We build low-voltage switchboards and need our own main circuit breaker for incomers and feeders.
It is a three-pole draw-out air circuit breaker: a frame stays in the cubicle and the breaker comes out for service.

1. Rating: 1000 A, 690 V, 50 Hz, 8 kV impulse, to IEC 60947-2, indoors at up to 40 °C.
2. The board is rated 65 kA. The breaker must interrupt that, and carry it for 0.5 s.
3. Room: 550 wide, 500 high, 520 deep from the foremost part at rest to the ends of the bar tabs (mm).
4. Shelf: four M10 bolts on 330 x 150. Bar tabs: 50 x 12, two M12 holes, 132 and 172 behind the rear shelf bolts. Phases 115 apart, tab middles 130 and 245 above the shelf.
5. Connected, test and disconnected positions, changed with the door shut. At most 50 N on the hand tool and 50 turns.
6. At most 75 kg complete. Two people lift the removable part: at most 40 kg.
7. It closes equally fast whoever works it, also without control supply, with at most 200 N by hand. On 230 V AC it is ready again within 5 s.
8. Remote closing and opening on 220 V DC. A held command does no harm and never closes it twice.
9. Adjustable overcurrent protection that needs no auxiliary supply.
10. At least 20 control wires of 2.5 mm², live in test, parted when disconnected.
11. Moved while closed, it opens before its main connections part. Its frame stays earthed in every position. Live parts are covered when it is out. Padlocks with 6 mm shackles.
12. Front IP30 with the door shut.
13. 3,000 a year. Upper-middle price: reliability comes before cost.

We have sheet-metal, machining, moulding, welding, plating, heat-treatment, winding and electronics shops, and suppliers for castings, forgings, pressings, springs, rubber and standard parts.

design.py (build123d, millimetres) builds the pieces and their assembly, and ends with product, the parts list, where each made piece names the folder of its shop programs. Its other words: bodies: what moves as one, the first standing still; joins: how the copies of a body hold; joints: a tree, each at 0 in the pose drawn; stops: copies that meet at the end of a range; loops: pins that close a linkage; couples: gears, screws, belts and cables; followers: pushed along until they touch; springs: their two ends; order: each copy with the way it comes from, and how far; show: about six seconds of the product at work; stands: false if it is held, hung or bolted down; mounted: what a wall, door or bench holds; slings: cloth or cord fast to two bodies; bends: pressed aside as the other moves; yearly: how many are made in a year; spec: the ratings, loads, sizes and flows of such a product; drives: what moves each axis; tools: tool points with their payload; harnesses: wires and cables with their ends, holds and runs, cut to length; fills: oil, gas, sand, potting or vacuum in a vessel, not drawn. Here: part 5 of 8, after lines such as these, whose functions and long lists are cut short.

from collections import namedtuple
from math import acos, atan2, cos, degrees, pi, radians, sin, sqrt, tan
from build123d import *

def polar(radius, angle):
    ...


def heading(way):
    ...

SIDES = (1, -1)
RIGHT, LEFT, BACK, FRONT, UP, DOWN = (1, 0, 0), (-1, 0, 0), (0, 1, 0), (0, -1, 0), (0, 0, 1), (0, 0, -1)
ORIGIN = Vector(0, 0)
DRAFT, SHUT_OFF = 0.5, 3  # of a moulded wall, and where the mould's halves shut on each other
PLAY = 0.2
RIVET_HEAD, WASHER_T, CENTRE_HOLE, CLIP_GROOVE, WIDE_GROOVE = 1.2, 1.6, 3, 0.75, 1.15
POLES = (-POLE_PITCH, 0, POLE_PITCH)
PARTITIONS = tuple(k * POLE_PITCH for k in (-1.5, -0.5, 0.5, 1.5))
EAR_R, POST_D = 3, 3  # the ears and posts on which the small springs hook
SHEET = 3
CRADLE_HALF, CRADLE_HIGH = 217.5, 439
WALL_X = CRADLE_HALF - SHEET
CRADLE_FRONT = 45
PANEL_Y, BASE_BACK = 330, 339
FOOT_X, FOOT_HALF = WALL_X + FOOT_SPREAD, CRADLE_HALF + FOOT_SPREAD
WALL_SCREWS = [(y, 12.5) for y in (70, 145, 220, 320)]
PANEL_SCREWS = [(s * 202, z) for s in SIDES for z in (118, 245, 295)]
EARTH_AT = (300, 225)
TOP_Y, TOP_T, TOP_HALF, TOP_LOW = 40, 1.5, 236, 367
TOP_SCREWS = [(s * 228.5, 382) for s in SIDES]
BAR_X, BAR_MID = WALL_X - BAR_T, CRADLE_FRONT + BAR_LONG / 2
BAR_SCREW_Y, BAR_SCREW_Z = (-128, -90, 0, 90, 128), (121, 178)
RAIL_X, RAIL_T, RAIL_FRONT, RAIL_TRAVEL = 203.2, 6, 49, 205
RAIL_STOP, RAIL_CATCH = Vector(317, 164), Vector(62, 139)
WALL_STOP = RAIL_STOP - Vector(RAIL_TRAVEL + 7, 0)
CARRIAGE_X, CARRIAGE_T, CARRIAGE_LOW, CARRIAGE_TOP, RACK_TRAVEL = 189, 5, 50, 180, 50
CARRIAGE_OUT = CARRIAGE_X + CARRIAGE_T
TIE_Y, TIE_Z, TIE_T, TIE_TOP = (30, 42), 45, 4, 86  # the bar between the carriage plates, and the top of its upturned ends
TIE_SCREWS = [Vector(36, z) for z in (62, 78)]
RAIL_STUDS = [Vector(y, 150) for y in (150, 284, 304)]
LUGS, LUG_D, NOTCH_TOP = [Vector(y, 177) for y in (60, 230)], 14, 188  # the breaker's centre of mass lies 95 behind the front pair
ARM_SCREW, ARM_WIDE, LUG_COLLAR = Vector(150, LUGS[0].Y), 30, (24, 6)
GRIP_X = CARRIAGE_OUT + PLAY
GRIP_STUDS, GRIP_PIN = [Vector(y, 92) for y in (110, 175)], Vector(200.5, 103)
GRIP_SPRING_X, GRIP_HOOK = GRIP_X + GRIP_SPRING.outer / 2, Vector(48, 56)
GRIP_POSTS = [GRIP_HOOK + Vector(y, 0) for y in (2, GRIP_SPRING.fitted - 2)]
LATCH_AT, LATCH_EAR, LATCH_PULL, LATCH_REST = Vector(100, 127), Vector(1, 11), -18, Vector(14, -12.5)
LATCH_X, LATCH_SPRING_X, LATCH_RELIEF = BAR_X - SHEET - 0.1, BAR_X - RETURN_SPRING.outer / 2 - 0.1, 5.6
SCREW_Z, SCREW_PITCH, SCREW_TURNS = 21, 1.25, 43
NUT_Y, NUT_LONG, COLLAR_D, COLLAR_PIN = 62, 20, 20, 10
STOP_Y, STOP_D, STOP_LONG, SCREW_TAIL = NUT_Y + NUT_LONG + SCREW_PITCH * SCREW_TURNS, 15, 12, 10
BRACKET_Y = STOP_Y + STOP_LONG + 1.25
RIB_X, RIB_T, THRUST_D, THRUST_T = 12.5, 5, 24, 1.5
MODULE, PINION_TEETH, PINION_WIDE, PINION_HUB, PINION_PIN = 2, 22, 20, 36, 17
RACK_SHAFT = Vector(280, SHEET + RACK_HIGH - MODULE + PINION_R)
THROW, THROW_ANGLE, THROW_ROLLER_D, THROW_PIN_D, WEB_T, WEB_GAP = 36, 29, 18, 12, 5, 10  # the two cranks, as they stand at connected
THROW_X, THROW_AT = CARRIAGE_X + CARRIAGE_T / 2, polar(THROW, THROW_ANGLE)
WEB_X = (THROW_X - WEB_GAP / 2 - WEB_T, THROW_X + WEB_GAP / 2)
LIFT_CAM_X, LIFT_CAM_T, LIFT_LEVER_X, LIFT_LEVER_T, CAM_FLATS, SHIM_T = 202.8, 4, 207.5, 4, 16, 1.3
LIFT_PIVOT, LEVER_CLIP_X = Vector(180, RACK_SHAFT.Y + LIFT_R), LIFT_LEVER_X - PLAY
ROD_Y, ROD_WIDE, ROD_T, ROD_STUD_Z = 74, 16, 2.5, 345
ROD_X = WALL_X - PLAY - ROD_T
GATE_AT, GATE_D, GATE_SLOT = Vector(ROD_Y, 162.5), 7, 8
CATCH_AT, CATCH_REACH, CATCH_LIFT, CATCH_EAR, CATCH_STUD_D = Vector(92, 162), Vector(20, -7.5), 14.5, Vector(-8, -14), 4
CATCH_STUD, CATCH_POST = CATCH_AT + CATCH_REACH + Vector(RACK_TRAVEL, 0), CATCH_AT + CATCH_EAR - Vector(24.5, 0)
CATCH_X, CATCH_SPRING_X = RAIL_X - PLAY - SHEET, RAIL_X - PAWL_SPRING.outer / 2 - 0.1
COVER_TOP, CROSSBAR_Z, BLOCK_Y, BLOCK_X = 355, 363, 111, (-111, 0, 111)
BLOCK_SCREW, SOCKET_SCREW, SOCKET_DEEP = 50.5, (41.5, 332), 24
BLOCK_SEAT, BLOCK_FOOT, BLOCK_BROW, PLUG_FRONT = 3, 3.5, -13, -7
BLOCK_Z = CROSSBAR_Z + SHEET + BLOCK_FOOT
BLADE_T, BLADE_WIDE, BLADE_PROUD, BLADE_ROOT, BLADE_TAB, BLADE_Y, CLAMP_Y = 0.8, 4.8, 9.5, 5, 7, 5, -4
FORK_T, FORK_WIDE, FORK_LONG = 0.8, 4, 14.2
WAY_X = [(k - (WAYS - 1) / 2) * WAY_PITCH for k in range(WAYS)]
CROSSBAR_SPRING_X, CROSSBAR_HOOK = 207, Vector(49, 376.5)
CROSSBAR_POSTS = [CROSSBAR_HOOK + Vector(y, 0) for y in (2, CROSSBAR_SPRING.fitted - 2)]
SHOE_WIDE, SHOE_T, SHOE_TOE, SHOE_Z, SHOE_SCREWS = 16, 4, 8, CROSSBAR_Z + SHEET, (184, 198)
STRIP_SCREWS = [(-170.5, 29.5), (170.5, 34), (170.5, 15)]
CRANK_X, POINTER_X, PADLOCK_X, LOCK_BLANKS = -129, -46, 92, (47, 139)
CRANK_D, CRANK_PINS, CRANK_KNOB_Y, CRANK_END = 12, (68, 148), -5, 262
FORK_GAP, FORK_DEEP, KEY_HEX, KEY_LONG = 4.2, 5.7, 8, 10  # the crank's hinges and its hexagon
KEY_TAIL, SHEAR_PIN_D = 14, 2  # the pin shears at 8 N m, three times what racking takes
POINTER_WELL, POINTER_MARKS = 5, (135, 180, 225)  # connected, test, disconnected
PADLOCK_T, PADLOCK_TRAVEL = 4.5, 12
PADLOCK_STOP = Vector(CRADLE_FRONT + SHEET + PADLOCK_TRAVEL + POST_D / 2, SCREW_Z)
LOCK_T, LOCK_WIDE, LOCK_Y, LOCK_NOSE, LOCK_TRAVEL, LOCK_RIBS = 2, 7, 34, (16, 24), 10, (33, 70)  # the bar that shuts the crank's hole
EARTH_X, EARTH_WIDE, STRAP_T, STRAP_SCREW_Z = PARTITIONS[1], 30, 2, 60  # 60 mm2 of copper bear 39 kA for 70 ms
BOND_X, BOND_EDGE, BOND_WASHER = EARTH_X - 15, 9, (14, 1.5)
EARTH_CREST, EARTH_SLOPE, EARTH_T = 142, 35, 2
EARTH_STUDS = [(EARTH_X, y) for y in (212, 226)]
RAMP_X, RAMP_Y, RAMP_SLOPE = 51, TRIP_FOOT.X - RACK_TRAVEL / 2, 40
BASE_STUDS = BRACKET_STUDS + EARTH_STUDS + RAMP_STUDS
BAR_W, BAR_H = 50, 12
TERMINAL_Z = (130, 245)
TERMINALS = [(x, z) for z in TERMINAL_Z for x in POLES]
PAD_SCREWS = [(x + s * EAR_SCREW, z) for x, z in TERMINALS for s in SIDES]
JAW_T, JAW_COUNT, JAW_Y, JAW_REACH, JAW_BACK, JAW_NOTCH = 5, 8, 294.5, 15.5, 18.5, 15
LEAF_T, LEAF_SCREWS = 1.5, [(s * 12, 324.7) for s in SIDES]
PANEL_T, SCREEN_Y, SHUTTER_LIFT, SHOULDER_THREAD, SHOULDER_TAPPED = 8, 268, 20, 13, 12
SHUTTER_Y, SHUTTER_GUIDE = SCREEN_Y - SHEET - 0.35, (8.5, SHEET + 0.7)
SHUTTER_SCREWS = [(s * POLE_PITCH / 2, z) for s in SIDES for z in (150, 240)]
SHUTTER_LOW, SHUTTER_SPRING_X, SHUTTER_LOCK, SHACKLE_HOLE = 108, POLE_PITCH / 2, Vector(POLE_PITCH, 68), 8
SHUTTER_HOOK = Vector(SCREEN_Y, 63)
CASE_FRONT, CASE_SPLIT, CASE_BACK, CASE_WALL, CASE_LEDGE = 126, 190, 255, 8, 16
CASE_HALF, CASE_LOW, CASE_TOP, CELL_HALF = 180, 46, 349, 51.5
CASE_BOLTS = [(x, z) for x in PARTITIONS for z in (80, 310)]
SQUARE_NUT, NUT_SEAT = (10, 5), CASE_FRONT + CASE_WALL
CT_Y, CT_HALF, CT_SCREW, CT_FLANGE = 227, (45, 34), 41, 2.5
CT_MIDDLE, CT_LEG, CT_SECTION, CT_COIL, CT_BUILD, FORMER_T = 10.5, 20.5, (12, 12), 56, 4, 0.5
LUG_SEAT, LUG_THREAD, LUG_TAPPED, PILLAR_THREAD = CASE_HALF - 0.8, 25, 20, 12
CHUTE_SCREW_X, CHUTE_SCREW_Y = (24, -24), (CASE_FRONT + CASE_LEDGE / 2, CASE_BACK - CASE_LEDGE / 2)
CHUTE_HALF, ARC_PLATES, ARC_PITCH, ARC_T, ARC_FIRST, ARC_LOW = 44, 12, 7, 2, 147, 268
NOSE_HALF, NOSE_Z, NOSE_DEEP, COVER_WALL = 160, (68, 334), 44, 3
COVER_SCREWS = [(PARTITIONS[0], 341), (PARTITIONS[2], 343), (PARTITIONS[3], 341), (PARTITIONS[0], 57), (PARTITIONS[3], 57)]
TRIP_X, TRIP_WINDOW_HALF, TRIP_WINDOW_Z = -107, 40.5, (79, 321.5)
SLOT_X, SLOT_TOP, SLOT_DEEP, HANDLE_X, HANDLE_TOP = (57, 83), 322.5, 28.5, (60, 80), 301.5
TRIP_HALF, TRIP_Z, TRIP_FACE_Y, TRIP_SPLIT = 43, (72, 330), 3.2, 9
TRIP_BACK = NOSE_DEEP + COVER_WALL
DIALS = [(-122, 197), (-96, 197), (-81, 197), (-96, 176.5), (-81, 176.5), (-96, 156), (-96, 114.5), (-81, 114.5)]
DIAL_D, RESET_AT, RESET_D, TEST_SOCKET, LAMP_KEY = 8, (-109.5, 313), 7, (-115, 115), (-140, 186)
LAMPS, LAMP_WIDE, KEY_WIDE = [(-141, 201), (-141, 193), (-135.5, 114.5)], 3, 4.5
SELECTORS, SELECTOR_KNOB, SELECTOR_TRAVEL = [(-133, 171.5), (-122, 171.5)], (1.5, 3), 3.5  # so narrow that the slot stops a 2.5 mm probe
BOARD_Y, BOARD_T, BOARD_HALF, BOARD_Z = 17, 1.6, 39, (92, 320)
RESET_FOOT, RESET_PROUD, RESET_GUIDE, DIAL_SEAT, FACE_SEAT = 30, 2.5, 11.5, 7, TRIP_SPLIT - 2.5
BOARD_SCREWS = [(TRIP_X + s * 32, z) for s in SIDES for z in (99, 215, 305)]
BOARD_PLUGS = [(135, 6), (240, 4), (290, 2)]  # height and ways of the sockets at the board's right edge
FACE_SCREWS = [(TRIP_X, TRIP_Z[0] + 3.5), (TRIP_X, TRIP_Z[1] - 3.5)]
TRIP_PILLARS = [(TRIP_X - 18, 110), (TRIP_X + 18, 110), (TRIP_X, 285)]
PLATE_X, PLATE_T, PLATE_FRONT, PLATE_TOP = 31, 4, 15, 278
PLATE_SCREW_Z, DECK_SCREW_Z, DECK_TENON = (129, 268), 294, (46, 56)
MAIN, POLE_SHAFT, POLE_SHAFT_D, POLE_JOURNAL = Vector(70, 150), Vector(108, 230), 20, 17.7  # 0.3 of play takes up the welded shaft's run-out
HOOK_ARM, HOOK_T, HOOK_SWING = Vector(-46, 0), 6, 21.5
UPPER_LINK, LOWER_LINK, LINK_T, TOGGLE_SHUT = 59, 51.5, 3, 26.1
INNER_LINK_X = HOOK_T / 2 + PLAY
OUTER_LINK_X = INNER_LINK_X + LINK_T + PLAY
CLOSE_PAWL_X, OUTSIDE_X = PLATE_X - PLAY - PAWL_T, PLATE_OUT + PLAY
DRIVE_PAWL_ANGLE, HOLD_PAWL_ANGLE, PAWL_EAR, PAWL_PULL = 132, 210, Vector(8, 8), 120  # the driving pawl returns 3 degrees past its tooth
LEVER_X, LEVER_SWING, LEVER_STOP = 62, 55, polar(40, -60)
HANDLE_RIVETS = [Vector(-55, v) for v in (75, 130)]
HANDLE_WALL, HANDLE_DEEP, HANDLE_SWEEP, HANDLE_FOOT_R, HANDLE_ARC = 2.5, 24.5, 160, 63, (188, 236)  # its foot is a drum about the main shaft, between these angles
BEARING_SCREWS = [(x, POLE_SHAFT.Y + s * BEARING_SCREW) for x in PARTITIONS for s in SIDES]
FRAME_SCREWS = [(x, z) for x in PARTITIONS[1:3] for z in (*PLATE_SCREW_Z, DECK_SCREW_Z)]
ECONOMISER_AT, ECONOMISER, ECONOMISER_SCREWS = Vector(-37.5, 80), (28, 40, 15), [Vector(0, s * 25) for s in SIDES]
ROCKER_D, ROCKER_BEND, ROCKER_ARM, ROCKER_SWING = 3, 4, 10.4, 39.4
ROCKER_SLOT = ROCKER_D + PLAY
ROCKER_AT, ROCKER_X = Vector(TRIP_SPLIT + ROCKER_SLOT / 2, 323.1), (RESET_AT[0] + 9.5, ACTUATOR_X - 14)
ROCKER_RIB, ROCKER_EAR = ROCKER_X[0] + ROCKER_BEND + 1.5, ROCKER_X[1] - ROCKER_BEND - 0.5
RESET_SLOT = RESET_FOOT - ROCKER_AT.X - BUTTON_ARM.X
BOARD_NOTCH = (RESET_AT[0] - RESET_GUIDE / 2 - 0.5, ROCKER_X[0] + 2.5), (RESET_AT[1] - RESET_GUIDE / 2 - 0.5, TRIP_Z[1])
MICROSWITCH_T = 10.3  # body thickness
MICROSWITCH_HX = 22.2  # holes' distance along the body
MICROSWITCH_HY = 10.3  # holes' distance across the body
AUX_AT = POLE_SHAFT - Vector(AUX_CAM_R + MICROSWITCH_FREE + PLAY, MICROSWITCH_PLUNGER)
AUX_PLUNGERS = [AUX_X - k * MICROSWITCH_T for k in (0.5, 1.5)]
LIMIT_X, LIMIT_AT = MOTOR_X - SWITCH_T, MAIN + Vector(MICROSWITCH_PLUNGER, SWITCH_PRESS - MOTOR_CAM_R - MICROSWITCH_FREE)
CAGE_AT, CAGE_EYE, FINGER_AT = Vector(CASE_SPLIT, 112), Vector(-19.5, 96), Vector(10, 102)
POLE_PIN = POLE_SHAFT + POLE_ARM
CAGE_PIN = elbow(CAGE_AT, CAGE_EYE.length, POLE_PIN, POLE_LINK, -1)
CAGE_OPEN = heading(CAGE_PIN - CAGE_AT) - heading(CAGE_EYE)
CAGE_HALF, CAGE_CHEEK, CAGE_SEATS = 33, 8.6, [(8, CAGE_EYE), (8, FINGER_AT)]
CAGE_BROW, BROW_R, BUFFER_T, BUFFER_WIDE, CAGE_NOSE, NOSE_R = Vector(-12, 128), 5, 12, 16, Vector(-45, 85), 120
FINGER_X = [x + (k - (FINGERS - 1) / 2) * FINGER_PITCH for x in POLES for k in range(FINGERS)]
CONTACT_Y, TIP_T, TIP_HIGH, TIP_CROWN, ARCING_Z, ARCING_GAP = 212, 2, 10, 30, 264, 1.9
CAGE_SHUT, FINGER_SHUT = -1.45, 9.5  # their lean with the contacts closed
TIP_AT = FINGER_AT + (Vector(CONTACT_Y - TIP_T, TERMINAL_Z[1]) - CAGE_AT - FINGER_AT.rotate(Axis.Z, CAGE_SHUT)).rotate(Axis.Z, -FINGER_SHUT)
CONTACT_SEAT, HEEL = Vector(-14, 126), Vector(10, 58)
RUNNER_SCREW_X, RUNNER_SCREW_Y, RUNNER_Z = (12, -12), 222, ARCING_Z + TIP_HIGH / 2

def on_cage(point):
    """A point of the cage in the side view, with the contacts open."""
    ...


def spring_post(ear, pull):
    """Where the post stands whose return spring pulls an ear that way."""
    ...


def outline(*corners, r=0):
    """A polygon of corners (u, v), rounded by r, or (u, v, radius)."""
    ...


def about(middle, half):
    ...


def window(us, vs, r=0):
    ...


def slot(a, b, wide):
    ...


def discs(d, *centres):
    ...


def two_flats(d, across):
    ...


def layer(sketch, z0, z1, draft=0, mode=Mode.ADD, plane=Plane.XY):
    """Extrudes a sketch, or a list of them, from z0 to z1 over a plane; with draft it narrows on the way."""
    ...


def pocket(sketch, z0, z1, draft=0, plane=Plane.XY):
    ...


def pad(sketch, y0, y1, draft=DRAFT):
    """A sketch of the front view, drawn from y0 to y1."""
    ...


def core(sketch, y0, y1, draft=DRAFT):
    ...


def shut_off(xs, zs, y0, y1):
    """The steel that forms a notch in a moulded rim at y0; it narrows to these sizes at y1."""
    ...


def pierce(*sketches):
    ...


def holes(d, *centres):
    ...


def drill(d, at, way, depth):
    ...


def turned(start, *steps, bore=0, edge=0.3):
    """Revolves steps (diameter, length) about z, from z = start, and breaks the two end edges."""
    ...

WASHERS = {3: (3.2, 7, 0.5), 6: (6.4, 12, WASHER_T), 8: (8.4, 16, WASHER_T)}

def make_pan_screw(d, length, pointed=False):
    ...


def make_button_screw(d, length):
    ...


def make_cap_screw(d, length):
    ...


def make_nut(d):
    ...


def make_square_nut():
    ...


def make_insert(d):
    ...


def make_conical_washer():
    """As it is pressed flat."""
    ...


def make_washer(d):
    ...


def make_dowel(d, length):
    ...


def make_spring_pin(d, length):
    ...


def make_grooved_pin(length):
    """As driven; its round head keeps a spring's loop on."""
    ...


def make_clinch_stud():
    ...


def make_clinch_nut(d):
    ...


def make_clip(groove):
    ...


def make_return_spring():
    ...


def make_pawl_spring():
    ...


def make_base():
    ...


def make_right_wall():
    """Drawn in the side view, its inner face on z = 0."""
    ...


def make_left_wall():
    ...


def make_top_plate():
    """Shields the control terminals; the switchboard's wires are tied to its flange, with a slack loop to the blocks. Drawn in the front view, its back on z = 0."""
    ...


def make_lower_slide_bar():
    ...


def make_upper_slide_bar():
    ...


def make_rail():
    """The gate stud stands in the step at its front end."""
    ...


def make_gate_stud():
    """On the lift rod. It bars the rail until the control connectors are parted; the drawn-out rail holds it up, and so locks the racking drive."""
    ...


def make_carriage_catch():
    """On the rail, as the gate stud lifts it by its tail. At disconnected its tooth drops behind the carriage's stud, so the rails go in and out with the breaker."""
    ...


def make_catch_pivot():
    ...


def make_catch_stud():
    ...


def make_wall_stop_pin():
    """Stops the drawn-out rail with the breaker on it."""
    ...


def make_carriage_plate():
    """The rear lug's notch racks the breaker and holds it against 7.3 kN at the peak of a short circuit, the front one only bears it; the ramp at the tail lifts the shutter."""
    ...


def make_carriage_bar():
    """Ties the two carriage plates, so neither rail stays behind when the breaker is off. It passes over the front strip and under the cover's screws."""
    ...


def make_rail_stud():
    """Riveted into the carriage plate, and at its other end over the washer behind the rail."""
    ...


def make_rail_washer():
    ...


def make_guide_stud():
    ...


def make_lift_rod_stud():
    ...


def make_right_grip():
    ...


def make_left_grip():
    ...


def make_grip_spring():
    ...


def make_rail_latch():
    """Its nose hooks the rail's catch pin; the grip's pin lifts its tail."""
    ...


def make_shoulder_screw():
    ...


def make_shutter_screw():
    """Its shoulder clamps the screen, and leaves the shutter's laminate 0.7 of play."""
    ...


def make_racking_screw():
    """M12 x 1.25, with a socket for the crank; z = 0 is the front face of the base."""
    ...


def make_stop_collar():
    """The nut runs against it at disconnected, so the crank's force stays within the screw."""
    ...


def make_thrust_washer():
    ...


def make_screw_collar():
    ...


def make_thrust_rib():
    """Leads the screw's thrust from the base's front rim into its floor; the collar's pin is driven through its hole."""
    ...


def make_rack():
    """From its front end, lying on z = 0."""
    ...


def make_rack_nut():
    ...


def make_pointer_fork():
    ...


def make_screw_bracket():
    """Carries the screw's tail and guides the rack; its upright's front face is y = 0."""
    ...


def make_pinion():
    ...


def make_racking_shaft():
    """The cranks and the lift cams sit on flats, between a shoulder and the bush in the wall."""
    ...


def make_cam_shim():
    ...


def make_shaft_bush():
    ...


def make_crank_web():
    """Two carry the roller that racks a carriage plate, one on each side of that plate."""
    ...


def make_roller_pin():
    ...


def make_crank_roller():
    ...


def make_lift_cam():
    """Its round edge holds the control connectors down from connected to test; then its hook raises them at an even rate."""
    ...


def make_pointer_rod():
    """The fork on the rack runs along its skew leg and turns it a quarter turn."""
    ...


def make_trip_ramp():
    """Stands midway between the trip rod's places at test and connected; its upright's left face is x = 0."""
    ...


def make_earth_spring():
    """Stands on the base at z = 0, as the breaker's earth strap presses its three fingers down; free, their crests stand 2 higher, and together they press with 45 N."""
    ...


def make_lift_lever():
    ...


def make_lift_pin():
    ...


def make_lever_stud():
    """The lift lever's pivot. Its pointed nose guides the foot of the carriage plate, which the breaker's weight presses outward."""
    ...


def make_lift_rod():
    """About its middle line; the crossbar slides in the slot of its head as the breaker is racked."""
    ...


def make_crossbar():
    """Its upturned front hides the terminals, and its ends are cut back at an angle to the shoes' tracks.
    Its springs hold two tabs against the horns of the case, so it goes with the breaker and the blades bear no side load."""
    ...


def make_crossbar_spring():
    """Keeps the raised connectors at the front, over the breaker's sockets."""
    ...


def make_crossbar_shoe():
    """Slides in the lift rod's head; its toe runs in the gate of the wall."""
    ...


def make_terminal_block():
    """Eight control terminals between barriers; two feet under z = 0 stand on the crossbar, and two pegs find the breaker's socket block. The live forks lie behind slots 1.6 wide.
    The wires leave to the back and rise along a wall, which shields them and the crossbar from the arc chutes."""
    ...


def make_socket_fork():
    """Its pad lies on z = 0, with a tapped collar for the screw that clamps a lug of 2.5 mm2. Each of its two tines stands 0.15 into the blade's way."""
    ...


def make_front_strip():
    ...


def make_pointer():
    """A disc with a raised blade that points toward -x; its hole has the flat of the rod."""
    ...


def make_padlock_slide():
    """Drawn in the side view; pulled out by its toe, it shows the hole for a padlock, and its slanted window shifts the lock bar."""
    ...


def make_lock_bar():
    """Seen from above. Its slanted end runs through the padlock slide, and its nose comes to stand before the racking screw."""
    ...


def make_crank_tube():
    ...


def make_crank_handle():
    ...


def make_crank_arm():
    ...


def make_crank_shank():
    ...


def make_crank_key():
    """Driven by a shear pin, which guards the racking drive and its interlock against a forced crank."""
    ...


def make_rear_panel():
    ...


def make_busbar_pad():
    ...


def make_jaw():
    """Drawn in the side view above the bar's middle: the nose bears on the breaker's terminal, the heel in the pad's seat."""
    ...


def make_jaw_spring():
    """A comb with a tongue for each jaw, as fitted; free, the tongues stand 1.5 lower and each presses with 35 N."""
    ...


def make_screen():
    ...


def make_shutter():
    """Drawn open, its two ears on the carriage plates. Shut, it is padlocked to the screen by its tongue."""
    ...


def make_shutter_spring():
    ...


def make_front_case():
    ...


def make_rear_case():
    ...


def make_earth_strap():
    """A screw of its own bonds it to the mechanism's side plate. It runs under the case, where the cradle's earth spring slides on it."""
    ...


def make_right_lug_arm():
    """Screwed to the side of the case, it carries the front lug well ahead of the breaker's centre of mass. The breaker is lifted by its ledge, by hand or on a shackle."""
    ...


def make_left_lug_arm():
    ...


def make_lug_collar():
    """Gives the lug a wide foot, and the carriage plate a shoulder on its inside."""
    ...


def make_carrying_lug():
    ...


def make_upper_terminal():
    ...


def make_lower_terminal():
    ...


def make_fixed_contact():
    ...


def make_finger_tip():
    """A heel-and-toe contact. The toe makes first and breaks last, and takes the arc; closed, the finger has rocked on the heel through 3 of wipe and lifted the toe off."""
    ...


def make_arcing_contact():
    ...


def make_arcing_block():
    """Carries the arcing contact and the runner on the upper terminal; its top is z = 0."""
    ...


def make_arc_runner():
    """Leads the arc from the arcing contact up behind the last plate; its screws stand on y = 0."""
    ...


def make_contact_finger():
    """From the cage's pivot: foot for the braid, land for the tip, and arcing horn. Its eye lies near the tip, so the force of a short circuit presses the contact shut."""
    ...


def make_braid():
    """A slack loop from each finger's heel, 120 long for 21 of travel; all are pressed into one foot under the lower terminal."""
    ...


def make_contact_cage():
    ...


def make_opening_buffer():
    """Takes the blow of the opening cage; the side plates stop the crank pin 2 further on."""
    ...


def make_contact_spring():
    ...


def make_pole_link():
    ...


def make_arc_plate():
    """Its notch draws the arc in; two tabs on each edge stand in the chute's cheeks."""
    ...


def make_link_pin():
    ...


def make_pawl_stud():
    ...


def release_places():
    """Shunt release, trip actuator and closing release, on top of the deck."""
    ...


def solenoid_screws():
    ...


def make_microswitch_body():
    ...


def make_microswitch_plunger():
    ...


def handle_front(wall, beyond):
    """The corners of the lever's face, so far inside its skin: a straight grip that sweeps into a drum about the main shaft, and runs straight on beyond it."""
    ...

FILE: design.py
def make_charging_handle():
    """From the main shaft. Its foot curves back over the ratchet and keeps to the lip of the cover's slot through the whole stroke. Hollow from the right."""
    wide, back, top = HANDLE_X[1] - HANDLE_X[0], COVER_WALL + HANDLE_DEEP - MAIN.X, HANDLE_TOP - MAIN.Y
    skin = outline(*handle_front(0, 2), Vector(HANDLE_FOOT_R - 6, 2).rotate(Axis.Z, HANDLE_ARC[1]), (back, -28, 30), (back, top, 1.5))
    hollow = outline(*handle_front(HANDLE_WALL, 6), ORIGIN, (0, 66), (back - HANDLE_WALL, 66), (back - HANDLE_WALL, top - HANDLE_WALL, 1))
    with BuildPart() as handle:
        for profile, z0, z1, mode in ((skin, 0, wide, Mode.ADD), (hollow, wide, LEVER_X - HANDLE_X[0], Mode.SUBTRACT)):
            drafted = Face(profile.wire().offset_2d(-abs(z1 - z0) * tan(radians(1)), kind=Kind.INTERSECTION))
            loft([Pos(0, 0, z0) * profile.face(), Pos(0, 0, z1) * drafted], ruled=True, mode=mode)
        holes(4.1, *HANDLE_RIVETS)
    return handle.part


# ---------------------------------------------------------------- Breaker: trip unit


def plug_notches():
    with BuildPart() as notches:
        for z, ways in BOARD_PLUGS:
            shut_off(about(TRIP_X + TRIP_HALF, 3.5), about(z, 1.25 * ways + 3), TRIP_SPLIT, BOARD_Y + BOARD_T)
        for xs in (about(ROCKER_RIB, 1.3), (TRIP_X + TRIP_HALF - 3, ROCKER_EAR + 1)):  # the rocker's bearings
            shut_off(xs, about(ROCKER_AT.Y, ROCKER_D / 2 + 0.03), TRIP_SPLIT, TRIP_SPLIT + ROCKER_SLOT)
    return notches.part


def make_trip_housing():
    with BuildPart() as housing:
        pad(window(about(TRIP_X, TRIP_HALF), TRIP_Z, 2), TRIP_SPLIT, TRIP_BACK)
        core(window(about(TRIP_X, TRIP_HALF - 2.2), (TRIP_Z[0] + 2.2, TRIP_Z[1] - 2.2), 1), TRIP_SPLIT, TRIP_BACK - 3)
        pad(discs(6.5, *BOARD_SCREWS), TRIP_BACK - 3, BOARD_Y + BOARD_T)
        pad(discs(6.2, *FACE_SCREWS), TRIP_BACK - 3, TRIP_SPLIT)
        pad(window(about(ROCKER_RIB, 1.1), (BOARD_Z[1] + PLAY, TRIP_Z[1] - 1)), TRIP_BACK - 3, TRIP_SPLIT)
        pad(window((TRIP_X + TRIP_HALF - 1, ROCKER_EAR), about(ROCKER_AT.Y, 4)), TRIP_SPLIT, TRIP_SPLIT + ROCKER_SLOT + 2.3)
        pad(discs(RESET_GUIDE, RESET_AT), TRIP_BACK - 3, BOARD_Y + 1)
        core(discs(RESET_D + 0.4, RESET_AT), BOARD_Y + 1, TRIP_BACK - 3)
        add(plug_notches(), mode=Mode.SUBTRACT)
        core(discs(3.4, *BOARD_SCREWS), TRIP_BACK, BOARD_Y + 14.5)
        core(discs(2.4, *BOARD_SCREWS), BOARD_Y + BOARD_T, BOARD_Y + 12)
        core(discs(2.4, *FACE_SCREWS), TRIP_SPLIT, TRIP_SPLIT + 9)
        core(discs(6.6, *TRIP_PILLARS), TRIP_BACK - 3, TRIP_BACK, 0)
    return housing.part


def make_trip_face():
    face, (left, right) = TRIP_FACE_Y, about(TRIP_X, TRIP_WINDOW_HALF)
    seams = [((left, right), about(z, 0.4)) for z in (300, 206.5)] + [((-106, right), about(z, 0.3)) for z in (187, 146, 126, 104)]
    seams += [(about(-106, 0.3), (104, 206.5)), (about(-83, 0.3), (300, TRIP_WINDOW_Z[1]))]
    with BuildPart() as lid:
        pad(window(about(TRIP_X, TRIP_HALF), TRIP_Z, 2), TRIP_SPLIT, face)
        core(window(about(TRIP_X, TRIP_HALF - 2.2), (TRIP_Z[0] + 2.2, TRIP_Z[1] - 2.2), 1), TRIP_SPLIT, face + 2.3)
        for (x, z), way in zip(FACE_SCREWS, (-1, 1)):
            pad(window(about(x, 5.5), (z - 5.5 * way, z + 2 * way)), face + 2.3, TRIP_SPLIT)
            core(slot((x, z), (x, z + 6 * way), 6.2), face, FACE_SEAT)
        core(discs(3.2, *FACE_SCREWS), face, TRIP_SPLIT, 0)
        pad([window(about(ROCKER_X[0] + s * (ROCKER_SLOT / 2 + 0.7), 0.7), about(ROCKER_AT.Y - 5.2 - s * 1.5, 2.5)) for s in SIDES], face + 2.3, BOARD_Y - 3.5)  # guide the rocker's arm
        wells = [[window(about(x, SELECTOR_KNOB[0] / 2 + rim), about(z, (SELECTOR_KNOB[1] + SELECTOR_TRAVEL) / 2 + rim)) for x, z in SELECTORS] for rim in (1.8, 0.45)]
        pad(wells[0], face + 2.3, TRIP_SPLIT)
        core(wells[1], TRIP_SPLIT, face)
        with BuildSketch(Plane.XZ.offset(-face)):
            for xs, zs in seams:
                add(window(xs, zs))
            with Locations(*DIALS):
                with PolarLocations(DIAL_D / 2 + 1.9, 8):
                    Rectangle(1.6, 0.6)
            add(discs(2.5, (-71, 216), (-80.5, 316)))  # for a seal's wire
        extrude(amount=-0.4, mode=Mode.SUBTRACT)
        with BuildSketch(Plane.XZ.offset(-face)):
            add(discs(DIAL_D + 0.4, *DIALS))
            add(discs(RESET_D + 0.4, RESET_AT))
            with Locations(*LAMPS):
                Rectangle(LAMP_WIDE + 2 * PLAY, LAMP_WIDE + 2 * PLAY)
            with Locations(LAMP_KEY):
                Rectangle(KEY_WIDE + 3 * PLAY, KEY_WIDE + 3 * PLAY)
            add(window(about(TEST_SOCKET[0], 4.5), about(TEST_SOCKET[1], 4.5), 0.5))
        extrude(amount=-2.3, mode=Mode.SUBTRACT)
    return lid.part


def make_trip_board():
    with BuildPart() as board:
        extrude(window(about(TRIP_X, BOARD_HALF), BOARD_Z, 2), BOARD_T)
        holes(3.2, *BOARD_SCREWS)
        pierce(window(*BOARD_NOTCH, 1.5))
    return board.part


def make_dial():
    """Pressed on its switch's spindle, kept behind the face by its collar, and set with a screwdriver."""
    with BuildPart() as dial:
        layer(discs(DIAL_D + 1.4, ORIGIN), 0, 2, DRAFT)
        layer(discs(DIAL_D, ORIGIN), 0, 7.5, DRAFT)
        pocket(two_flats(3.96, 2.96), 0, 4)
        pocket(window(about(0, 3), about(0, 0.5)), 7.5, 6.3)
        pocket(window((0.5, 1.5), about(0, 1.8)), 7.5, 6.3)
    return dial.part


def make_setting_switch():
    with BuildPart() as switch:
        extrude(window(about(0, 5), about(0, 5)), 6)
        drill(4.1, (0, 0, 2), UP, 4)
    return switch.part


def make_switch_spindle():
    with BuildPart() as spindle:
        turned(2, (4, DIAL_SEAT - 2), edge=0)
        layer(two_flats(4, 3), DIAL_SEAT, DIAL_SEAT + 4)
    return spindle.part


def make_lamp():
    with BuildPart() as lamp:
        turned(0, (4.5, 8.5), edge=0)
        layer(window(about(0, LAMP_WIDE / 2), about(0, LAMP_WIDE / 2)), 8.5, BOARD_Y - TRIP_FACE_Y)
    return lamp.part


def make_selector_switch():
    """Sets an option of the trip curve: thermal memory on the left, I2t on the right."""
    wide, long = SELECTOR_KNOB
    with BuildPart() as switch:
        extrude(window(about(0, 2), about(0, 5)), 6.4)
        pocket(window(about(0, wide / 2 + 0.05), about(0, (long + SELECTOR_TRAVEL) / 2)), 6.4, 2)
    return switch.part


def make_selector_knob():
    wide, long = SELECTOR_KNOB
    with BuildPart() as knob:
        layer(window(about(0, wide / 2), about(0, long / 2)), 2, BOARD_Y - TRIP_FACE_Y + 1)
        chamfer(knob.faces().sort_by(Axis.Z)[-1].edges(), 0.3)
    return knob.part


def make_test_socket():
    with BuildPart() as socket:
        extrude(window(about(0, 4.3), about(0, 4.3), 0.5), 12.5)
        pocket(discs(1.6, (-1.75, 0), (1.75, 0)), 12.5, 4)
    return socket.part


def reset_hollow():
    with BuildPart() as hollow:
        layer(discs(3.2, ORIGIN), 0, RESET_FOOT - TRIP_FACE_Y, DRAFT)
    return hollow.part

def rocker_socket(s):
    with BuildPart() as socket:
        layer(window(about(0, ROCKER_D / 2 + 0.4), about(RESET_SLOT, ROCKER_SLOT / 2), 0.5), 0, s * 30, -DRAFT, plane=Plane.YZ)
    return socket.part


def make_reset_button():
    """Guided in the face and, by its foot at z = 0, in the housing; the rocker's end passes through it. It can be pushed 2.5 further than the armature needs."""
    with BuildPart() as button:
        for end in (0, RESET_FOOT - TRIP_FACE_Y + RESET_PROUD):
            layer(discs(RESET_D, ORIGIN), RESET_SLOT - 4, end, DRAFT)
        fillet(button.edges().sort_by(Axis.Z)[-1], 0.8)
        pocket(discs(3, ORIGIN), end, end - 0.4, 30)
        add([reset_hollow(), *map(rocker_socket, SIDES)], mode=Mode.SUBTRACT)
    return button.part


def make_reset_switch():
    with BuildPart() as switch:
        extrude(window(about(0, 3), about(0, 3)), 3.5)
        drill(3.6, (0, 0, 1.5), UP, 2)
    return switch.part


def make_reset_key():
    """Clears the lamps."""
    with BuildPart() as key:
        turned(2, (3.5, 8), edge=0)
        layer(window(about(0, KEY_WIDE / 2), about(0, KEY_WIDE / 2), 0.3), 10, BOARD_Y - TRIP_FACE_Y + 0.5)
    return key.part


# ---------------------------------------------------------------- Places


def side(x, at=ORIGIN, turn=0, way=1):
    """A piece drawn in the side view, its z along the product's x (way = -1: against it)."""
    return Plane((x, *tuple(Vector(at))[:2]), x_dir=BACK, z_dir=(way, 0, 0)).location * Rot(0, 0, way * turn)


def pair(x, t, at=ORIGIN, turn=0):
    """Two like plates of thickness t, whose inner faces are x from the middle."""
    return [side(x, at, turn), side(-x - t, at, turn)]


def outward(x, *points, way=1):
    """Round pieces on both sides, pointing outward (way = -1: inward)."""
    return [side(s * x, at, way=s * way) for s in SIDES for at in points]


def facing(y, *points, way=-1):
    """Pieces drawn in the front view, their z toward the operator (way = 1: to the back)."""
    return [Plane((x, y, z), x_dir=RIGHT, z_dir=(0, way, 0)).location for x, z in points]


def laid(x, at, way):
    """A round piece that lies in the side view, from a point along a direction."""
    return Plane((x, at.X, at.Y), x_dir=RIGHT, z_dir=(0, way.X, way.Y)).location


def hooked(x, ear, pull):
    return laid(x, ear, polar(1, pull))


def raised(height, places):
    """The same places, further out along their own z: on a washer, for example."""
    return [place * Pos(0, 0, height) for place in places]


def per_pole(*places):
    """The places in the middle pole, for each pole from left to right."""
    return [Pos(x, 0) * place for x in POLES for place in places]


def copies(piece, places):
    return [place * piece for place in places]


aux_places, limit_place = [side(x + MICROSWITCH_T / 2, AUX_AT, 90, -1) for x in AUX_PLUNGERS], side(LIMIT_X, LIMIT_AT, 180, -1)
shunt_at, actuator_at, closer_at = map(Vector, release_places())

if __name__ == "__main__":
    stop_pin, short_post, post_pin, long_post = make_dowel(6, 8), make_grooved_pin(8), make_grooved_pin(10), make_grooved_pin(12)
    washer, clip, return_spring, small_screw = make_washer(6), make_clip(6), make_return_spring(), make_pan_screw(2.9, 9.5, True)
    bush, pawl_stud, link_pin = make_shaft_bush(), make_pawl_stud(), make_link_pin()
    lift_pin, wide_clip, pawl_spring = make_lift_pin(), make_clip(9), make_pawl_spring()
    microswitch, switch_plunger = make_microswitch_body(), make_microswitch_plunger()
    bar_places = [Pos(s * WALL_X, BAR_MID) * Rot(0, 0, turn) for s, turn in zip(SIDES, (0, 180))]
    lever_pins = [Vector(y, LIFT_PIVOT.Y) for y in (RACK_SHAFT.X, ROD_Y)]
    control_ways = [Pos(x + u, BLOCK_Y + CLAMP_Y, BLOCK_Z + BLOCK_SEAT) for x in BLOCK_X for u in WAY_X]
    pad_seats, panel_seats = [facing(PANEL_Y + PANEL_T, *screws, way=1) for screws in (PAD_SCREWS, PANEL_SCREWS)]
    jaw_places = [side(x + s * (k - JAW_COUNT / 2) * JAW_T, (JAW_Y, z), way=s) for x, z in TERMINALS for s in SIDES for k in range(JAW_COUNT)]
    leaf_screws = [Pos(x + u, y, z) for x, z in TERMINALS for u, y in LEAF_SCREWS]
    terminal_seats = facing(CT_Y, *PAD_SCREWS[:6], way=1) + facing(CASE_BACK, *PAD_SCREWS[6:], way=1)
    bolt_seats, housing_seats, cover_seats = facing(CASE_BACK, *CASE_BOLTS, way=1), facing(TRIP_BACK - 3, *TRIP_PILLARS), facing(NOSE_DEEP, *COVER_SCREWS)
    small_insert, chute_seats = make_insert(5), [Pos(x + u, y, CASE_TOP) for y in CHUTE_SCREW_Y for x in POLES for u in CHUTE_SCREW_X]
    bond_seat = facing(CASE_FRONT - PLATE_T - STRAP_T, (BOND_X, PLATE_SCREW_Z[0]))
    runner = Pos(0, RUNNER_SCREW_Y, RUNNER_Z)
    transformers = facing(CASE_BACK, *TERMINALS[:3], way=1)
    coil_places = [side(x, (CASE_BACK - CT_MIDDLE, TERMINAL_Z[0] + s * CT_LEG)) for x in POLES for s in SIDES]
    plate_seats = [seat for x in PARTITIONS[1:3] for z in PLATE_SCREW_Z for seat in facing(CASE_FRONT - PLATE_T - STRAP_T * ((x, z) == (EARTH_X, PLATE_SCREW_Z[0])), (x, z))]
    drive_pawl_x, link_x, knee_x = LEVER_X + PLATE_T + PLAY, INNER_LINK_X + LINK_T + PLAY / 2, OUTER_LINK_X + LINK_T + PLAY / 2
    ratchets = [(OUTSIDE_X, HOLD_PAWL_ANGLE), (drive_pawl_x, DRIVE_PAWL_ANGLE)]
    switch_holes = [Pos(s * MICROSWITCH_HX / 2, -s * MICROSWITCH_HY / 2, MICROSWITCH_T) for s in SIDES]
    releases, actuator = [Pos(shunt_at), Pos(closer_at) * Rot(0, 0, 180)], Pos(actuator_at)
    solenoid_seats = raised(SHEET, [Pos(at) * Rot(180, 0, 0) for at in solenoid_screws()])
    economiser = Pos(ECONOMISER_AT.X, ECONOMISER_AT.Y, PLATE_TOP + SHEET)
    dials = facing(BOARD_Y, *DIALS)
    assembly = Compound(children=[
        # Cradle frame
        make_base(),  # Base-1
        side(WALL_X) * make_right_wall(),  # Right wall-1
        side(-WALL_X) * make_left_wall(),  # Left wall-1
        *copies(make_clinch_nut(6), outward(FOOT_X - SHEET, *WALL_SCREWS, way=-1)),  # Wall nut
        *copies(make_button_screw(6, 10), outward(FOOT_HALF, *WALL_SCREWS)),  # Wall screw
        *copies(make_washer(8), outward(CRADLE_HALF, EARTH_AT)),  # Earth washer
        *copies(make_cap_screw(8, 16), raised(WASHER_T, outward(CRADLE_HALF, EARTH_AT))),  # Earth screw
        *copies(make_nut(8), outward(WALL_X, EARTH_AT, way=-1)),  # Earth nut
        *copies(make_top_plate(), facing(TOP_Y + TOP_T, (0, 0))),  # Top plate
        *copies(make_clinch_nut(5), facing(TOP_Y + TOP_T + SHEET, *TOP_SCREWS, way=1)),  # Top plate nut
        *copies(make_pan_screw(5, 8), facing(TOP_Y, *TOP_SCREWS)),  # Top plate screw
        *copies(make_clinch_stud(), [Pos(at) for at in BASE_STUDS]),  # Base stud
        *copies(make_nut(5), [Pos(*at, SHEET + (EARTH_T if at in EARTH_STUDS else SHEET)) for at in BASE_STUDS]),  # Base nut
        Pos(EARTH_X, 0, SHEET) * make_earth_spring(),  # Earth spring-1
        Pos(RAMP_X, RAMP_Y, SHEET) * make_trip_ramp(),  # Trip ramp-1
        # Rails and carriage
        *copies(make_lower_slide_bar(), bar_places),  # Lower slide bar
        *copies(make_upper_slide_bar(), bar_places),  # Upper slide bar
        *copies(make_button_screw(6, 12), outward(CRADLE_HALF, *[(BAR_MID + y, z) for y in BAR_SCREW_Y for z in BAR_SCREW_Z])),  # Slide bar screw
        *copies(make_rail(), pair(RAIL_X, RAIL_T)),  # Rail
        *copies(make_wall_stop_pin(), outward(WALL_X, WALL_STOP, way=-1)),  # Wall stop pin
        *copies(stop_pin, outward(WALL_X - 1.5, RAIL_STOP, way=-1)),  # Rail stop pin
        *copies(make_dowel(4, 12), outward(RAIL_X + RAIL_T, RAIL_CATCH, way=-1)),  # Rail catch pin
        *copies(make_carriage_catch(), pair(CATCH_X, SHEET, CATCH_AT)),  # Carriage catch
        *copies(make_catch_pivot(), outward(RAIL_X, CATCH_AT, way=-1)),  # Catch pivot
        *copies(post_pin, outward(RAIL_X - 4, CATCH_POST, way=-1)),  # Catch post
        *copies(pawl_spring, [hooked(s * CATCH_SPRING_X, CATCH_AT + CATCH_EAR, 180) for s in SIDES]),  # Catch spring
        *copies(make_carriage_plate(), pair(CARRIAGE_X, CARRIAGE_T)),  # Carriage plate
        Pos(0, 0, TIE_Z) * make_carriage_bar(),  # Carriage bar-1
        *copies(make_pan_screw(4, 8), outward(CARRIAGE_X - TIE_T, *TIE_SCREWS, way=-1)),  # Carriage bar screw
        *copies(make_catch_stud(), outward(CARRIAGE_OUT, CATCH_STUD)),  # Catch stud
        *copies(make_rail_stud(), outward(CARRIAGE_OUT, *RAIL_STUDS)),  # Rail stud
        *copies(make_rail_washer(), outward(RAIL_X + RAIL_T + PLAY / 2, *RAIL_STUDS)),  # Rail washer
        side(GRIP_X) * make_right_grip(),  # Right grip-1
        side(-GRIP_X) * make_left_grip(),  # Left grip-1
        *copies(make_guide_stud(), outward(CARRIAGE_OUT, *GRIP_STUDS)),  # Guide stud
        *copies(make_dowel(6, 6), outward(GRIP_X, GRIP_PIN)),  # Grip pin
        *copies(make_grooved_pin(6), outward(GRIP_X + 6, GRIP_POSTS[0])),  # Grip post
        *copies(post_pin, outward(CARRIAGE_X + 10, GRIP_POSTS[1])),  # Grip spring post
        *copies(make_grip_spring(), [hooked(s * GRIP_SPRING_X, GRIP_HOOK, 0) for s in SIDES]),  # Grip spring
        *copies(make_rail_latch(), pair(LATCH_X, SHEET, LATCH_AT)),  # Rail latch
        *copies(make_shoulder_screw(), outward(BAR_X, LATCH_AT, way=-1)),  # Shoulder screw
        *copies(post_pin, outward(BAR_X - 4, LATCH_AT + LATCH_REST, spring_post(LATCH_AT + LATCH_EAR, LATCH_PULL), way=-1)),  # Latch post
        *copies(return_spring, [hooked(s * LATCH_SPRING_X, LATCH_AT + LATCH_EAR, LATCH_PULL) for s in SIDES]),  # Latch spring
        # Racking drive
        *copies(make_racking_screw(), facing(CRADLE_FRONT, (0, SCREW_Z), way=1)),  # Racking screw
        *copies(make_thrust_washer(), facing(CRADLE_FRONT, (0, SCREW_Z)) + facing(CRADLE_FRONT + SHEET, (0, SCREW_Z), way=1)),  # Thrust washer
        *copies(make_screw_collar(), facing(CRADLE_FRONT, (0, SCREW_Z), way=1)),  # Screw collar
        side(-COLLAR_D / 2, (CRADLE_FRONT + COLLAR_PIN, SCREW_Z)) * make_spring_pin(4, COLLAR_D),  # Collar pin-1
        *copies(make_stop_collar(), facing(STOP_Y, (0, SCREW_Z), way=1)),  # Stop collar
        side(-14 / 2, (STOP_Y + STOP_LONG / 2, SCREW_Z)) * make_spring_pin(4, 14),  # Stop collar pin-1
        *copies(make_thrust_rib(), pair(RIB_X, RIB_T)),  # Thrust rib
        Pos(0, BRACKET_Y, SHEET) * make_screw_bracket(),  # Screw bracket-1
        Pos(0, NUT_Y, SHEET) * make_rack(),  # Rack-1
        *copies(make_rack_nut(), facing(NUT_Y + NUT_LONG, (0, SCREW_Z))),  # Rack nut
        *copies(make_pointer_fork(), facing(NUT_Y + 11, (0, SCREW_Z))),  # Pointer fork
        side(0, RACK_SHAFT, -90) * make_racking_shaft(),  # Racking shaft-1
        side(0, RACK_SHAFT, -90) * make_pinion(),  # Pinion-1
        Pos(PINION_PIN, RACK_SHAFT.X, RACK_SHAFT.Y - PINION_HUB / 2) * make_spring_pin(6, PINION_HUB),  # Pinion pin-1
        *copies(bush, outward(WALL_X, RACK_SHAFT)),  # Shaft bush
        *copies(make_crank_web(), [place for x in WEB_X for place in pair(x, WEB_T, RACK_SHAFT)]),  # Crank web
        *copies(make_roller_pin(), outward(WEB_X[0] + WEB_T, RACK_SHAFT + THROW_AT)),  # Roller pin
        *copies(make_crank_roller(), outward(WEB_X[0] + WEB_T, RACK_SHAFT + THROW_AT)),  # Crank roller
        *copies(make_lift_cam(), pair(LIFT_CAM_X, LIFT_CAM_T, RACK_SHAFT)),  # Lift cam
        *copies(make_cam_shim(), [side(s * x, RACK_SHAFT, way=s) for s in SIDES for x in (LIFT_CAM_X - SHIM_T, LIFT_CAM_X + LIFT_CAM_T)]),  # Cam shim
        # Control connectors and their lift
        *copies(make_lift_lever(), pair(LIFT_LEVER_X, LIFT_LEVER_T, LIFT_PIVOT)),  # Lift lever
        *copies(make_lever_stud(), outward(WALL_X, LIFT_PIVOT, way=-1)),  # Lever stud
        *copies(wide_clip, outward(LEVER_CLIP_X, LIFT_PIVOT, way=-1)),  # Lever clip
        *copies(lift_pin, outward(LIFT_LEVER_X + LIFT_LEVER_T, lever_pins[0], way=-1)),  # Track pin
        *copies(lift_pin, outward(ROD_X + ROD_T, lever_pins[1], way=-1)),  # Rod pin
        *copies(make_lift_rod(), pair(ROD_X, ROD_T, (ROD_Y, 0))),  # Lift rod
        *copies(make_gate_stud(), outward(ROD_X, GATE_AT, way=-1)),  # Gate stud
        *copies(make_lift_rod_stud(), outward(WALL_X, (ROD_Y, ROD_STUD_Z), way=-1)),  # Lift rod stud
        *copies(post_pin, outward(ROD_X + ROD_T - 10, CROSSBAR_POSTS[0], way=-1)),  # Lift rod post
        Pos(0, BLOCK_Y, CROSSBAR_Z) * make_crossbar(),  # Crossbar-1
        *copies(make_grooved_pin(16), [Pos(s * CROSSBAR_SPRING_X, CROSSBAR_POSTS[1].X, CROSSBAR_Z + 16) for s in SIDES]),  # Crossbar post
        *copies(make_crossbar_spring(), [hooked(s * CROSSBAR_SPRING_X, CROSSBAR_HOOK, 0) for s in SIDES]),  # Crossbar spring
        *copies(make_crossbar_shoe(), [Pos(0, BLOCK_Y, SHOE_Z), Pos(0, BLOCK_Y, SHOE_Z + SHOE_T) * Rot(0, 180, 0)]),  # Crossbar shoe
        *copies(make_pan_screw(4, 8), [Pos(s * x, BLOCK_Y, SHOE_Z + SHOE_T) for s in SIDES for x in SHOE_SCREWS]),  # Shoe screw
        *copies(make_terminal_block(), [Pos(x, BLOCK_Y, BLOCK_Z) for x in BLOCK_X]),  # Terminal block
        *copies(make_pan_screw(4, 10), [Pos(x + s * BLOCK_SCREW, BLOCK_Y, BLOCK_Z + BLOCK_SEAT) for x in BLOCK_X for s in SIDES]),  # Terminal block screw
        *copies(make_socket_fork(), control_ways),  # Socket fork
        *copies(make_washer(3), raised(FORK_T, control_ways)),  # Control washer
        *copies(make_pan_screw(3, 4), raised(FORK_T + WASHERS[3][2], control_ways)),  # Control screw
        # Front strip and stowed crank
        make_front_strip(),  # Front strip-1
        *copies(make_clinch_nut(5), facing(CRADLE_FRONT + SHEET, *STRIP_SCREWS, way=1)),  # Strip nut
        *copies(make_cap_screw(5, 10), facing(CRADLE_FRONT - 3, *STRIP_SCREWS)),  # Strip screw
        Pos(POINTER_X, 0, SCREW_Z) * make_pointer_rod(),  # Pointer rod-1
        facing(POINTER_WELL - PLAY, (POINTER_X, SCREW_Z))[0] * Rot(0, 0, POINTER_MARKS[0] - 180) * make_pointer(),  # Pointer-1
        side(PADLOCK_X - PADLOCK_T / 2) * make_padlock_slide(),  # Padlock slide-1
        side(PADLOCK_X - 5, PADLOCK_STOP) * make_spring_pin(POST_D, 10),  # Padlock stop pin-1
        Pos(0, 0, SCREW_Z - LOCK_T / 2) * make_lock_bar(),  # Lock bar-1
        *copies(make_crank_tube(), facing(CRADLE_FRONT + SHEET, (CRANK_X, SCREW_Z), way=1)),  # Crank tube
        *copies(make_crank_handle(), facing(CRANK_PINS[0], (CRANK_X, SCREW_Z), way=1)),  # Crank handle
        Pos(CRANK_X, CRANK_PINS[0], SCREW_Z - (FORK_GAP - PLAY) / 2) * Rot(0, 0, 90) * make_crank_arm(),  # Crank arm-1
        *copies(make_crank_shank(), facing(CRANK_PINS[1], (CRANK_X, SCREW_Z), way=1)),  # Crank shank
        *copies(make_crank_key(), facing(CRANK_END - KEY_LONG, (CRANK_X, SCREW_Z), way=1)),  # Crank key
        Pos(CRANK_X, CRANK_END - KEY_LONG - KEY_TAIL / 2, SCREW_Z - CRANK_D / 2) * make_dowel(SHEAR_PIN_D, CRANK_D),  # Shear pin-1
        *copies(make_dowel(4, CRANK_D), [Pos(CRANK_X, y, SCREW_Z - CRANK_D / 2) for y in CRANK_PINS]),  # Crank hinge pin
        # Rear panel, jaw clusters and shutter
        make_rear_panel(),  # Rear panel-1
        *copies(washer, pad_seats + panel_seats),  # Panel washer
        *copies(make_clinch_nut(6), facing(PANEL_Y - SHEET, *PANEL_SCREWS)),  # Panel nut
        *copies(make_button_screw(6, 18), raised(WASHER_T, panel_seats)),  # Panel screw
        *copies(make_busbar_pad(), [Pos(x, 0, z) for x, z in TERMINALS]),  # Busbar pad
        *copies(make_button_screw(6, 20), raised(WASHER_T, pad_seats)),  # Pad screw
        *copies(make_jaw(), jaw_places),  # Jaw
        *copies(make_jaw_spring(), [side(x, (JAW_Y, z), way=s) for x, z in TERMINALS for s in SIDES]),  # Jaw spring
        *copies(make_button_screw(5, 20), raised(BAR_H / 2 + LEAF_T, leaf_screws)),  # Cluster screw
        *copies(make_nut(5), raised(BAR_H / 2 + LEAF_T, [place * Rot(180, 0, 0) for place in leaf_screws])),  # Cluster nut
        *copies(make_screen(), facing(SCREEN_Y + SHEET, (0, 0))),  # Screen
        *copies(make_shutter(), facing(SHUTTER_Y + SHEET, (0, 0))),  # Shutter
        *copies(make_shutter_screw(), facing(SCREEN_Y, *SHUTTER_SCREWS)),  # Shutter screw
        *copies(make_shutter_spring(), [hooked(s * SHUTTER_SPRING_X, SHUTTER_HOOK, 90) for s in SIDES]),  # Shutter spring
        # Case
        make_rear_case(),  # Rear case-1
        make_front_case(),  # Front case-1
        *copies(washer, terminal_seats + bolt_seats + housing_seats + cover_seats),  # Case washer
        *copies(make_cap_screw(6, 130), raised(WASHER_T, bolt_seats)),  # Case bolt
        *copies(make_square_nut(), facing(NUT_SEAT, *CASE_BOLTS)),  # Case nut
        *copies(make_insert(6), facing(CASE_FRONT, *FRAME_SCREWS)),  # Frame insert
        *copies(small_insert, facing(CASE_FRONT, *BEARING_SCREWS)),  # Bearing insert
        *copies(small_insert, chute_seats),  # Chute insert
        *copies(make_insert(8), outward(LUG_SEAT, ARM_SCREW, LUGS[1])),  # Lug insert
        side(LUG_SEAT) * make_right_lug_arm(),  # Right lug arm-1
        side(-LUG_SEAT) * make_left_lug_arm(),  # Left lug arm-1
        *copies(make_button_screw(8, 20), outward(LUG_SEAT + SHEET, ARM_SCREW)),  # Lug arm screw
        *copies(make_lug_collar(), outward(LUG_SEAT + SHEET, *LUGS)),  # Lug collar
        *copies(make_carrying_lug(), outward(LUG_SEAT + SHEET + LUG_COLLAR[1], *LUGS)),  # Carrying lug
        *copies(make_nut(8), outward(LUG_SEAT, LUGS[0], way=-1)),  # Lug nut
        Pos(EARTH_X, 0) * make_earth_strap(),  # Earth strap-1
        *copies(make_conical_washer(), bond_seat),  # Bond washer
        *copies(make_cap_screw(6, 10), raised(BOND_WASHER[1], bond_seat)),  # Bond screw
        *copies(make_button_screw(5, 12), facing(CASE_BACK + STRAP_T, (EARTH_X, STRAP_SCREW_Z), way=1)),  # Strap screw
        # Poles
        *copies(make_upper_terminal(), per_pole(Pos(0, 0, TERMINAL_Z[1]))),  # Upper terminal
        *copies(make_lower_terminal(), per_pole(Pos(0, 0, TERMINAL_Z[0]))),  # Lower terminal
        *copies(make_button_screw(6, 20), raised(WASHER_T, terminal_seats)),  # Terminal screw
        *copies(make_fixed_contact(), [side(x, (CONTACT_Y, TERMINAL_Z[1])) for x in POLES]),  # Fixed contact
        *copies(make_arcing_block(), per_pole(runner)),  # Arcing block
        *copies(make_arcing_contact(), [side(x, (CONTACT_Y, ARCING_Z)) for x in POLES]),  # Arcing contact
        *copies(make_arc_runner(), per_pole(runner)),  # Arc runner
        *copies(make_button_screw(5, 30), per_pole(*[runner * Pos(x, 0, ARC_T) for x in RUNNER_SCREW_X])),  # Runner screw
        *copies(make_contact_cage(), [side(x, CAGE_AT, CAGE_OPEN) for x in POLES]),  # Contact cage
        *copies(make_contact_finger(), [side(x, CAGE_AT, CAGE_OPEN) for x in FINGER_X]),  # Contact finger
        *copies(make_finger_tip(), [side(x, on_cage(TIP_AT), CAGE_OPEN - FINGER_SHUT) for x in FINGER_X]),  # Finger tip
        *copies(make_contact_spring(), [hooked(x, on_cage(CONTACT_SEAT), CAGE_OPEN) for x in FINGER_X]),  # Contact spring
        *copies(make_dowel(8, 65), [side(x - 65 / 2, on_cage(FINGER_AT)) for x in POLES]),  # Finger pin
        *copies(make_dowel(8, 20), [side(x - 20 / 2, CAGE_PIN) for x in POLES]),  # Cage pin
        *copies(make_opening_buffer(), facing(CASE_FRONT + CASE_WALL + BUFFER_T, *[(x + s * (CAGE_HALF - BUFFER_WIDE / 2), on_cage(CAGE_BROW).Y) for x in POLES for s in SIDES])),  # Opening buffer
        *copies(make_braid(), [side(x) for x in POLES]),  # Braid
        *copies(make_pole_link(), [side(x - HOOK_T / 2, POLE_PIN, heading(CAGE_PIN - POLE_PIN)) for x in POLES]),  # Pole link
        # Arc chutes
        *copies(make_arc_plate(), per_pole(*[place for k in range(ARC_PLATES) for place in facing(ARC_FIRST + k * ARC_PITCH, (0, ARC_LOW))])),  # Arc plate
